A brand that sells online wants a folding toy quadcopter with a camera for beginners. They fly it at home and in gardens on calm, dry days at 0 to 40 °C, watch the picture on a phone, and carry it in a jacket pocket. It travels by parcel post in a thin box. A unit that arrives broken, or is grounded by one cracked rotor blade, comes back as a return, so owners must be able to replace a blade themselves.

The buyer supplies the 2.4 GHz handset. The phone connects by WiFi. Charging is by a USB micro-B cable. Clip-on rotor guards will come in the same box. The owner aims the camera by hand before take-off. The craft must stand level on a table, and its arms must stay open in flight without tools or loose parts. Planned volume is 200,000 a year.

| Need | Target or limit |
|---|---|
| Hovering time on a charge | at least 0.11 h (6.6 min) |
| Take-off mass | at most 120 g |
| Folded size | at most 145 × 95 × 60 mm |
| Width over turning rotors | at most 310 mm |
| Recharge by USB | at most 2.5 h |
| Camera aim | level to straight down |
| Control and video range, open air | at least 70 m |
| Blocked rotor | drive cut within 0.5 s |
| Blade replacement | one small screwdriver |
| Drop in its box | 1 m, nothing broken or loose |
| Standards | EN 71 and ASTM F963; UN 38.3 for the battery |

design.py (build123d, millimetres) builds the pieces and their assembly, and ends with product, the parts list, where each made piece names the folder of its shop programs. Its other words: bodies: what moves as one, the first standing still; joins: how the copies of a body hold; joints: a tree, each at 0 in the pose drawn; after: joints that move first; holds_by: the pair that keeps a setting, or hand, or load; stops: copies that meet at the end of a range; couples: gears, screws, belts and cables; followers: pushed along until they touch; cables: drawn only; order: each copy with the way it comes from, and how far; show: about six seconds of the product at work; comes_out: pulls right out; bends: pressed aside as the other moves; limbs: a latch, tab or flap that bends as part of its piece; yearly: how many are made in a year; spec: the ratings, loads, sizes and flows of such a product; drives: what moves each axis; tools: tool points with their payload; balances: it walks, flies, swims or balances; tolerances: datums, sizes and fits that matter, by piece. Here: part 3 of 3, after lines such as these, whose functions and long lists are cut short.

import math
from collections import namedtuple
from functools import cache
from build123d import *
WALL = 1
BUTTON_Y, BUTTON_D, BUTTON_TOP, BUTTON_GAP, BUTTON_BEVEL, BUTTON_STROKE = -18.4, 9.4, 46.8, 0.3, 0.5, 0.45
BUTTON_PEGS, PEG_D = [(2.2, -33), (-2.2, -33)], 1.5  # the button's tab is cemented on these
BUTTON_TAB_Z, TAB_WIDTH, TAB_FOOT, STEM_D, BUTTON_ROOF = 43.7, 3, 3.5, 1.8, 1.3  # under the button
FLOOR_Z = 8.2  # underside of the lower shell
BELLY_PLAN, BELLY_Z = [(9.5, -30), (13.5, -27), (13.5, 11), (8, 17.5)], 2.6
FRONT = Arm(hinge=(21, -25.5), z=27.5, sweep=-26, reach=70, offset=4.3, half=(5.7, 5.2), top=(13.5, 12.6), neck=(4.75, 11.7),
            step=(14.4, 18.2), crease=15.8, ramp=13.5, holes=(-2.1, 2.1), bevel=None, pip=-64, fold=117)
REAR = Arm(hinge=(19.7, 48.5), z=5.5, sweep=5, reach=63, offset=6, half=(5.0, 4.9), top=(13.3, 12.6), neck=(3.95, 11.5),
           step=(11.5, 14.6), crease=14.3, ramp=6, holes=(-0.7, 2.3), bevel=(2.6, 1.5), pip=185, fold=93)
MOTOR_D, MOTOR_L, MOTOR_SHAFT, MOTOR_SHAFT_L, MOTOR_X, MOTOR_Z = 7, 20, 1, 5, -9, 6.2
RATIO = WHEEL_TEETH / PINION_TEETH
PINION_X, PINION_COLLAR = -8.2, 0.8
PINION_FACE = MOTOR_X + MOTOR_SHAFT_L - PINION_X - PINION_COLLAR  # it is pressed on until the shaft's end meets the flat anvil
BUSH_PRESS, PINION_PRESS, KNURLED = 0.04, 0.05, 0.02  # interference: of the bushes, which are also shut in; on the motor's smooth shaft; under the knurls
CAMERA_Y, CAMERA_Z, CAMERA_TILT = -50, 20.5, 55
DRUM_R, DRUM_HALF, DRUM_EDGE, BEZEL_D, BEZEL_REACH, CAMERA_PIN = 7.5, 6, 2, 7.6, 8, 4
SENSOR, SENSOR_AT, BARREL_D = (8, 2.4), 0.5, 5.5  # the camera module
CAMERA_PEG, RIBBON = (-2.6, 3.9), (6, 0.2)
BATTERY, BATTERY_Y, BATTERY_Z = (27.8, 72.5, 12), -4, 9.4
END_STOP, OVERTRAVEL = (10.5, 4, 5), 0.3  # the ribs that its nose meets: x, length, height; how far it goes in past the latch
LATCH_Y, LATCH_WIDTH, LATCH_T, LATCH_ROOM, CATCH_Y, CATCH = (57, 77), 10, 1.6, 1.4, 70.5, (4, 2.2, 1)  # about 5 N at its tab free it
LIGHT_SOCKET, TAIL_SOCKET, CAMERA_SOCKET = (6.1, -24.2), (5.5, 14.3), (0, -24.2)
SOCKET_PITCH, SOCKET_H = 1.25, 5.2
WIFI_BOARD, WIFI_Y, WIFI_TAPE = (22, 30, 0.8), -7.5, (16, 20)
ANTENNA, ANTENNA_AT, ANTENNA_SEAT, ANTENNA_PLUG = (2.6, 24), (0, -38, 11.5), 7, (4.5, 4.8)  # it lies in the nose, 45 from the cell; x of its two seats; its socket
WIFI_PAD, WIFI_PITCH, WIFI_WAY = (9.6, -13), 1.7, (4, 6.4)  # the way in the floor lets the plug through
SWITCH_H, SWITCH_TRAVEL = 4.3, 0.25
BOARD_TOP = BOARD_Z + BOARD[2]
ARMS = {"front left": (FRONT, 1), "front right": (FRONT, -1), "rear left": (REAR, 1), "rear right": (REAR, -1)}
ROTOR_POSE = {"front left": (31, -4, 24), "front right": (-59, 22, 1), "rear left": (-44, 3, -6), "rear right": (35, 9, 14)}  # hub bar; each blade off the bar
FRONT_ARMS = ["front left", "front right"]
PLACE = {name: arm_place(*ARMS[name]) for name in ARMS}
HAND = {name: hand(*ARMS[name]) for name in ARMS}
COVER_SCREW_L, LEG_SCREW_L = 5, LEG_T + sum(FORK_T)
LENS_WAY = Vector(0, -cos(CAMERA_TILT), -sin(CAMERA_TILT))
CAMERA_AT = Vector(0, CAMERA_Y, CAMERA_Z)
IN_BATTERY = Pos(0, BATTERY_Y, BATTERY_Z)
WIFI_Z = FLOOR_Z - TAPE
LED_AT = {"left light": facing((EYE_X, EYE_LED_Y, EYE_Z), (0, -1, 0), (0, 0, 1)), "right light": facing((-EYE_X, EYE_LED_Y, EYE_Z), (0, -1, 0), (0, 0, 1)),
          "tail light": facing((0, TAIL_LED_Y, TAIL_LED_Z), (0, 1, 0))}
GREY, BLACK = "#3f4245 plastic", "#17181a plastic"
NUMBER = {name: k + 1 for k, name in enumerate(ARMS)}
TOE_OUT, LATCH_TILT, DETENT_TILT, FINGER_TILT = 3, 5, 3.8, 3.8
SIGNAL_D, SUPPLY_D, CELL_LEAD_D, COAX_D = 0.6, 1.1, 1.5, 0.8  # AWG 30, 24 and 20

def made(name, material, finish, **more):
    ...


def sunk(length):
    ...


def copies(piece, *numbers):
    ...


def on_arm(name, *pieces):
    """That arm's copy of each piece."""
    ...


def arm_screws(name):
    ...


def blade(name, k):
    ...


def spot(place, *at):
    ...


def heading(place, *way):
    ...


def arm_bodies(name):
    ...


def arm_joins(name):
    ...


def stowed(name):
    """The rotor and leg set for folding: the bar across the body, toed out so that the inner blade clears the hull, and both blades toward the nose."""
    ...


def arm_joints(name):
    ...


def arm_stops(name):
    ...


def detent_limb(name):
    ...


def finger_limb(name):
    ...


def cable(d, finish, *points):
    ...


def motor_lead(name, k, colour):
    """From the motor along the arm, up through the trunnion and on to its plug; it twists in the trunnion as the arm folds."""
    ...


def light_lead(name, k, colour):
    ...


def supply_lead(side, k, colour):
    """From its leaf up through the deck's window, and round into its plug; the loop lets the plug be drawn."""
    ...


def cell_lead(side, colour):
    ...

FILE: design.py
def wifi_lead(k, colour):
    x, y, apart = CAMERA_SOCKET[0] + k * SOCKET_PITCH, CAMERA_SOCKET[1], k * SIGNAL_D
    return cable(SIGNAL_D, colour, ("frame", (x, y, BOARD_TOP + SOCKET_H), (0, 0, 1)), ("frame", (x, y - 2.2, 43), (0, -1, 0)), ("frame", (apart, -42, 40), (0, -1, -0.4)),
                 ("frame", (apart, -46.8, 34), (0, 0, -1)), ("frame", (apart, -43, 30.3), (0, 1, 0)), ("frame", (apart, -34, 30), (0, 1, -0.2)),
                 ("frame", (WIFI_PAD[0], WIFI_PAD[1] + k * WIFI_PITCH, 15), (0, 0, -1)), ("frame", (WIFI_PAD[0], WIFI_PAD[1] + k * WIFI_PITCH, WIFI_Z), (0, 0, -1)))


def antenna_lead():
    low = BELLY_Z + WALL + COAX_D
    return cable(COAX_D, "black pvc", ("frame", (*ANTENNA_PLUG, low), (1, 0, 0)), ("frame", (9.4, -1, low), (0, -1, 0)), ("frame", (9.4, -17, low), (0, -1, 0)),
                 ("frame", (5.5, -24.5, FLOOR_Z), (-0.2, -0.5, 1)), ("frame", (4.5, -29, 10.8), (-0.3, -1, 0)),
                 ("frame", Vector(ANTENNA_AT) + Vector(0, ANTENNA[0] / 2), (0, -1, 0)))


def ribbon():
    back, low = -LENS_WAY, WIFI_Z - WIFI_BOARD[2] - 0.6
    return cable(RIBBON[1], "amber plastic", ("camera", CAMERA_AT + LENS_WAY * SENSOR_AT, back), ("camera", CAMERA_AT + back * DRUM_R, back),
                 ("frame", (0, -39, 28.5), (0, 1, -0.3)), ("frame", (0, -30, 22), (0, 0.3, -1)), ("frame", (0, -26, 11), (0, 0.3, -1)), ("frame", (0, -25, 7.5), (0, 0, -1)),
                 ("frame", (0, -23, low), (0, 1, 0)), ("frame", (0, -20.5, low + 0.5), (0, 1, 0.2)))


def put(names, way, travel, **more):
    return {"put": names, "from": list(way), "travel": travel, **more}


UP, DOWN = (0, 0, 1), (0, 0, -1)


def arm_steps(name):
    """The hub is pressed on with the cover flat on an anvil, so the leg comes last."""
    one = lambda *pieces: on_arm(name, *pieces)
    outward, aside = heading(PLACE[name], 1, 0, 0), heading(PLACE[name], 0, -HAND[name], 0)
    leg = [put(one("Leg"), DOWN, 10), put(one("Leg screw"), aside, 8)] if name in FRONT_ARMS else []
    return [{"group": f"{name} cap", "steps": [{"put": one("Bearing cap")}, put(one("Upper bush"), DOWN, 5)]},
            {"group": f"{name} spindle", "steps": [{"put": one("Rotor shaft")}, put(one("Crown wheel"), UP, 15)]},
            {"group": f"{name} motor", "steps": [{"put": one("Motor can", "Motor shaft")}, put(one("Pinion"), outward, 8)]},
            {"group": f"{name} cover", "steps": [{"put": one("cover")}, put(one("Lower bush"), UP, 5)]},
            {"group": f"{name} arm", "steps": [
                {"put": one("arm")}, *[put([f"@{name} {part}"], DOWN, 24) for part in ("cap", "spindle", "motor", "cover")], put(arm_screws(name), DOWN, 8),
                put(one("Hub"), UP, 8), put([blade(name, 0), blade(name, 1)], UP, 8), put(one("Hub cap"), UP, 5), put(one("Hub screw"), UP, 6), *leg]}]


MOTOR = "coreless motor 7 x 20, shaft 1, 3.7 V, 55000 rpm, 0.66 ohm"
SWITCH = "tactile switch 6 x 6 x 4.3, surface mount, 2.6 N"
BUSH = {"bought": "sintered bronze bush 1.5 x 4 x 2", "material": "sintered bronze", "finish": "bronze", "grams": 0.14}
PLUG = {"material": "PA6", "finish": "#efe9d8 plastic"}
SOCKETS = ["Supply plug-1", *copies("Motor plug", 1, 2, 3, 4), "Three-way plug-1", *copies("Two-way plug", 1, 2, 3)]
BUTTON_ROOT = BUTTON_PEGS[0][1] + 1.8
BUTTON_TILT = round(math.degrees(BUTTON_STROKE / (BUTTON_Y - BUTTON_ROOT)), 1)
POLES = ((1, "red silicone"), (-1, "black silicone"))
LEAD_COLOURS = {1: ("red pvc", "blue pvc"), -1: ("white pvc", "black pvc")}

product = {
    "name": "Folding camera quadcopter",
    "yearly": 200000,
    "pieces": {
        **{key: value for name in ("Upper shell", "Hinge deck", "Lower shell", "Belly cover", "Power button", "Leg", "Camera half", "Battery tray", "Battery lid",
                                   *[f"{arm.capitalize()} {piece}" for arm in ARMS for piece in ("arm", "cover")]) for key, value in made(name, "ABS", GREY).items()},
        **made("Nose grille", "ABS", BLACK), **made("Bearing cap", "ABS", BLACK), **made("Hub", "ABS", BLACK), **made("Hub cap", "ABS", BLACK),
        **made("Blade A", "PP", BLACK), **made("Blade B", "PP", BLACK),
        **made("Light lens", "PC", "#202428 smoked plastic"), **made("Status lens", "PC", "white plastic"),
        **made("Pinion", "PA6", "white plastic"), **made("Crown wheel", "acetal (POM)", "white plastic"),
        **made("Rotor shaft", "stainless steel 304", "steel"),
        **made("Battery contact", "phosphor bronze", "gold", flexible=True),
        **made("Flight board", "FR4", "green"), **made("WiFi board", "FR4", "green"), **made("Charging board", "FR4", "green"),
        **made("Barometer foam", "foam", "black foam"), **made("Foam tape", "foam", "white foam"),
        "Motor can": {"bought": MOTOR, "material": "steel, nickel plated", "finish": "nickel", "grams": 3.31},
        "Motor shaft": {"bought": MOTOR, "material": "stainless steel", "finish": "steel", "grams": 0.18},
        "Lower bush": BUSH, "Upper bush": BUSH,
        "Cell": {"bought": "lithium polymer pouch cell 752550, 3.7 V, 750 mAh, 25C, with protection board: 25 A, thermistor cut-off",
                 "material": "foil pouch, lithium polymer", "finish": "silver foil", "grams": 17.5},
        "Camera module": {"bought": "camera module 8 x 8, 2 megapixel, 2.8 V, with lens and 24-way ribbon", "material": "PC", "finish": "black plastic", "grams": 0.6},
        "Switch body": {"bought": SWITCH, "material": "PA6", "finish": "black plastic", "grams": 0.25},
        "Switch plunger": {"bought": SWITCH, "material": "acetal (POM)", "finish": "grey plastic", "grams": 0.025},
        # A socket and the plug in it are one piece: only the socket is soldered, and the plug pulls out with its leads
        "Two-way plug": {"bought": "keyed socket with plug, 1.25 pitch, 2 ways", **PLUG, "grams": 0.08},
        "Three-way plug": {"bought": "keyed socket with plug, 1.25 pitch, 3 ways", **PLUG, "grams": 0.1},
        "Motor plug": {"bought": "keyed socket with plug, top entry, 2.2 pitch, 2 ways, 5 A a contact", **PLUG, "grams": 0.1},
        "Supply plug": {"bought": "keyed locking socket with plug, side entry, 2 pitch, 4 ways, 6.5 A a contact", **PLUG, "grams": 0.35},
        "Antenna": {"bought": "2.4 GHz sleeve antenna 2.6 x 24, on a coaxial lead with plug", "material": "brass in a plastic sleeve", "finish": "black plastic", "grams": 0.3},
        "Nose LED": {"bought": "LED 3", "finish": "clear"}, "Tail LED": {"bought": "LED 3", "finish": "red plastic"},
        "Friction ring": {"bought": "ORING 4x1"},
        **{name: {"bought": "TAPPING 1.4x4"} for name in ("Board screw", "Hub screw", "Contact screw")}, "Body screw": {"bought": "TAPPING 1.7x5"},
        "Arm screw": sunk(COVER_SCREW_L), "Belly screw": sunk(COVER_SCREW_L), "Leg screw": sunk(LEG_SCREW_L),
    },
    "bodies": {
        "frame": ["Lower shell-1", "Hinge deck-1", "Upper shell-1"],
        **{body: pieces for name in ARMS for body, pieces in arm_bodies(name).items()},
        "camera": ["Camera half-1", "Camera half-2", "Camera module-1"],
        "battery": ["Battery tray-1", "Battery lid-1", "Foam tape-2", "Cell-1", "Charging board-1"],
        "switch": ["Switch plunger-1"],
    },
    # Foam sticks by its own adhesive, the other glued pieces by cement; wheel and hub are pressed over knurls
    "joins": [
        *[join for name in ARMS for join in arm_joins(name)],
        ["Power button-1", "Upper shell-1", "glue"], ["Status lens-1", "Upper shell-1", "glue"], ["Tail LED-1", "Hinge deck-1", "glue"],
        *[[piece, "Nose grille-1", "glue"] for piece in (*copies("Light lens", 1, 2), *copies("Nose LED", 1, 2))],
        *[[piece, "Flight board-1", "solder"] for piece in ("Switch body-1", *SOCKETS)],
        ["Barometer foam-1", "Flight board-1", "glue"], ["Foam tape-1", "Lower shell-1", "glue"], ["WiFi board-1", "Foam tape-1", "glue"],
        ["Antenna-1", "Lower shell-1", "glue"], ["Camera half-1", "Camera half-2", "glue"],
        ["Foam tape-2", "Battery tray-1", "glue"], ["Cell-1", "Foam tape-2", "glue"], ["Battery lid-1", "Battery tray-1", "snap"],
    ],
    "joints": [
        *[joint for name in ARMS for joint in arm_joints(name)],
        {"name": "camera tilt", "type": "hinge", "on": "frame", "moves": "camera", "at": list(CAMERA_AT), "axis": [1, 0, 0], "range": [-CAMERA_TILT, 90 - CAMERA_TILT],
         "holds_by": ["Friction ring-1", "Camera half-1"]},
        {"name": "battery", "type": "slide", "on": "frame", "moves": "battery", "at": spot(IN_BATTERY, 0, 30, 6), "axis": [0, 1, 0],
         "range": [-OVERTRAVEL, BATTERY[1] + 1], "comes_out": True, "after": {"battery latch": LATCH_TILT}, "holds_by": ["Battery tray-1", "Lower shell-1"]},
        {"name": "switch", "type": "slide", "on": "frame", "moves": "switch", "at": [0, BUTTON_Y, BOARD_TOP + SWITCH_H], "axis": [0, 0, -1], "range": [0, SWITCH_TRAVEL]},
    ],
    "stops": [
        *[stop for name in ARMS for stop in arm_stops(name)],
        *[{"joint": "camera tilt", "at": end - CAMERA_TILT, "between": ["Camera half-1", "Lower shell-1"]} for end in (0, 90)],
        {"joint": "battery", "at": -OVERTRAVEL, "between": ["Battery tray-1", "Lower shell-1"]},
    ],
    "limbs": [
        *[detent_limb(name) for name in ARMS],
        *[finger_limb(name) for name in FRONT_ARMS],
        {"name": "battery latch", "of": "Battery tray-1",
         "box": [[-LATCH_WIDTH / 2 - 0.3, LATCH_Y[0] + 0.2, -1.5], [LATCH_WIDTH / 2 + 0.3, LATCH_Y[1] + 0.3, LATCH_T + 0.2]],
         "at": spot(IN_BATTERY, 0, LATCH_Y[0], LATCH_T / 2), "axis": [1, 0, 0], "range": [0, LATCH_TILT]},
        {"name": "power button", "of": "Power button-1", "box": [[-6, BUTTON_PEGS[0][1] + 2, BOARD_TOP], [6, BUTTON_Y + 6, BUTTON_TOP + 1]],
         "at": [0, BUTTON_ROOT, BUTTON_TAB_Z + WALL / 2], "axis": [-1, 0, 0], "range": [0, BUTTON_TILT]},
    ],
    "followers": [
        *[{"joint": f"{name} detent", "between": [f"{name} detent", *on_arm(name, "cover")], "toward": -1} for name in ARMS],
        *[{"joint": f"{name} leg catch", "between": [f"{name} leg catch", *on_arm(name, "Leg")], "toward": -1} for name in FRONT_ARMS],
        {"joint": "switch", "between": ["Switch plunger-1", "power button"], "toward": -1},
    ],
    # The motor drives the rotor; the rotor leads here because it is the controlled axis
    "couples": [{"follows": f"{name} motor", "drive": f"{name} rotor", "ratio": RATIO, "between": on_arm(name, "Pinion", "Crown wheel")} for name in ARMS],
    "bends": [[contact, "Charging board-1"] for contact in copies("Battery contact", 1, 2)],
    # 0.63 mN m an ampere through 4:1 at 80%: 1.6 A rated, 5 A stalled. Worked out from the blade, a rotor hovers at 6,900 rpm on 1.6 A,
    # and at 3.7 V reaches 8,000 rpm and 39 gf on 2.1 A
    "drives": [{"joint": f"{name} rotor", "by": on_arm(name, "Motor can", "Motor shaft"), "rated": 0.0032, "peak": 0.01, "speed": 48000, "brake": False}
               for name in ARMS],
    "tools": [{"on": "Camera module-1", "at": list(CAMERA_AT + LENS_WAY * BEZEL_REACH), "payload_kg": 0}],
    "balances": True,
    # VBAT, 3.7 V, 5.7 A hovering and 10 A at full throttle: cell, its protection board, charging board, leaf contacts, four AWG 24 leads, supply plug, flight board.
    #   Four stalled motors on a full cell could draw 17 A, so only a short trips the cell's 25 A.
    #   Each motor (2.4 A, 5 A stalled): a CSD16327Q3 with flyback diode, gate pull-down and a 10 milliohm shunt, over its 5 A plug and two leads through the trunnion.
    #   The controller reads the four shunts in every pulse: it holds their sum to 12 A, and stops all rotors when one draws over 3.5 A, or all together over 11 A, for 0.3 s.
    #   Nose and tail lights: one AO3400A, 10 mA each. The status lamp: 5 mA into the controller.
    # +3V3, 350 mA, from a TPS63001 buck-boost on the flight board, which holds it down to 2.5 V at the cell: the WiFi board,
    #   over the three-way lead, which also carries the serial line; 2.8 and 1.2 V reach the camera over its ribbon.
    # +2V8, 80 mA, from a linear regulator that needs 2.9 V: controller, six-axis sensor, barometer, radio and the button's input.
    # VBUS, 5 V, 0.4 A: micro-B socket to the charger and its lamp in the battery.
    # The button and the handset's stop turn all switches off; pulling the battery cuts everything.
    "cables": [
        *[motor_lead(name, k, colour) for name in ARMS for k, colour in zip((-1, 1), LEAD_COLOURS[HAND[name]][::ARMS[name][1]])],
        *[light_lead(name, k, colour) for name in LED_AT for k, colour in ((-1, "red pvc"), (1, "black pvc"))],
        *[supply_lead(side, k, colour) for side, colour in POLES for k in (-1, 1)],
        *[cell_lead(side, colour) for side, colour in POLES],
        *[wifi_lead(k, colour) for k, colour in ((-1, "red pvc"), (0, "black pvc"), (1, "yellow pvc"))],
        ribbon(), antenna_lead(),
    ],
    # Pieces come with their leads and plugs on, which are laid in and plugged as the pieces are put; the boards' firmware is left out
    "order": [
        *[step for name in ARMS for step in arm_steps(name)],
        {"group": "camera", "steps": [{"put": ["Camera half-2"]}, put(["Camera module-1"], (1, 0, 0), 10), put(["Camera half-1"], (1, 0, 0), 10),
                                      put(["Friction ring-1"], (1, 0, 0), 5), put(["Friction ring-2"], (-1, 0, 0), 5)]},
        {"group": "flight board", "steps": [{"put": ["Flight board-1"]}, put(["Switch body-1", "Switch plunger-1"], UP, 6),
                                            put(SOCKETS, UP, 6), put(["Barometer foam-1"], UP, 6)]},
        {"group": "nose", "steps": [{"put": ["Nose grille-1"]}, put(copies("Light lens", 1, 2), (0, -1, 0), 9), put(copies("Nose LED", 1, 2), (0, 1, 0), 8)]},
        {"group": "upper shell", "steps": [{"put": ["Upper shell-1"]}, put(["Status lens-1"], DOWN, 25), put(["Power button-1"], DOWN, 25)]},
        {"group": "battery", "steps": [{"put": ["Battery tray-1"]}, put(["Foam tape-2"], UP, 14), put(["Cell-1"], UP, 14),
                                       put(["Charging board-1"], UP, 14), put(["Battery lid-1"], UP, 10)]},
        {"group": "hull", "steps": [{"put": ["Lower shell-1"]}, put(copies("Battery contact", 1, 2), UP, 25), put(copies("Contact screw", 1, 2), UP, 25),
                                    put(["Antenna-1"], UP, 22), put(["@camera"], UP, 22), put(["Foam tape-1"], DOWN, 10), put(["WiFi board-1"], DOWN, 10),
                                    put(["Belly cover-1"], DOWN, 10), put(copies("Belly screw", 1, 2, 3), DOWN, 8)]},
        # The deck lies on its back in a nest, so that the rear leads are pressed into their grooves in view
        {"put": ["Hinge deck-1"]}, put(["@rear left arm"], DOWN, 12), put(["@rear right arm"], DOWN, 12),
        put(["@hull"], DOWN, 25), put(copies("Body screw", 3, 4), DOWN, 14), put(copies("Body screw", 1, 2), UP, 10),
        put(["@flight board"], UP, 10), put(copies("Board screw", 1, 2, 3, 4), UP, 10),
        put(["@front left arm"], UP, 15), put(["@front right arm"], UP, 15), put(["@nose"], UP, 12), put(["Tail LED-1"], UP, 8),
        put(["@upper shell"], UP, 30), put(copies("Body screw", 5, 6, 7, 8), DOWN, 38),
        put(["@battery"], (0, 1, 0), 82),
    ],
    "show": [
        {"move": {"power button": BUTTON_TILT}, "seconds": 0.2}, {"move": {"power button": 0}, "seconds": 0.2}, {"light": True, "seconds": 0.2},
        {"move": {"camera tilt": -CAMERA_TILT, **{f"{name} blade {k + 1}": -ROTOR_POSE[name][1 + k] for name in ARMS for k in (0, 1)}}, "seconds": 0.6},
        {"move": {f"{name} rotor": stowed(name)[f"{name} rotor"] - HAND[name] * 3 * 360 for name in ARMS}, "seconds": 2.2, "steady": True},
        {"move": {joint: at for name in ARMS for joint, at in stowed(name).items() if not joint.endswith("rotor")}, "seconds": 0.7},
        {"move": {f"{name} fold": FRONT.fold for name in FRONT_ARMS}, "seconds": 1},
        {"move": {f"{name} fold": REAR.fold for name in ARMS if name not in FRONT_ARMS}, "seconds": 1},
    ],
    # The pinion's bore is held close, as its grip alone carries the motor's torque
    "tolerances": {"Pinion": {"features": [{"at": [0, 0, PINION_COLLAR + PINION_FACE / 2], "d": MOTOR_SHAFT - PINION_PRESS, "size": [-0.03, 0.03]}]}},
    # power and time are for hovering, worked out from the drives
    "spec": {"grams": 111, "volts": 3.7, "watts": 21.1, "run_hours": 0.11, "size": [None, None, 52],
             "loads": [{"on": hub, "newtons": 0.4, "way": [0, 0, 1]} for hub in copies("Hub", NUMBER["front left"], NUMBER["rear left"])]},
}
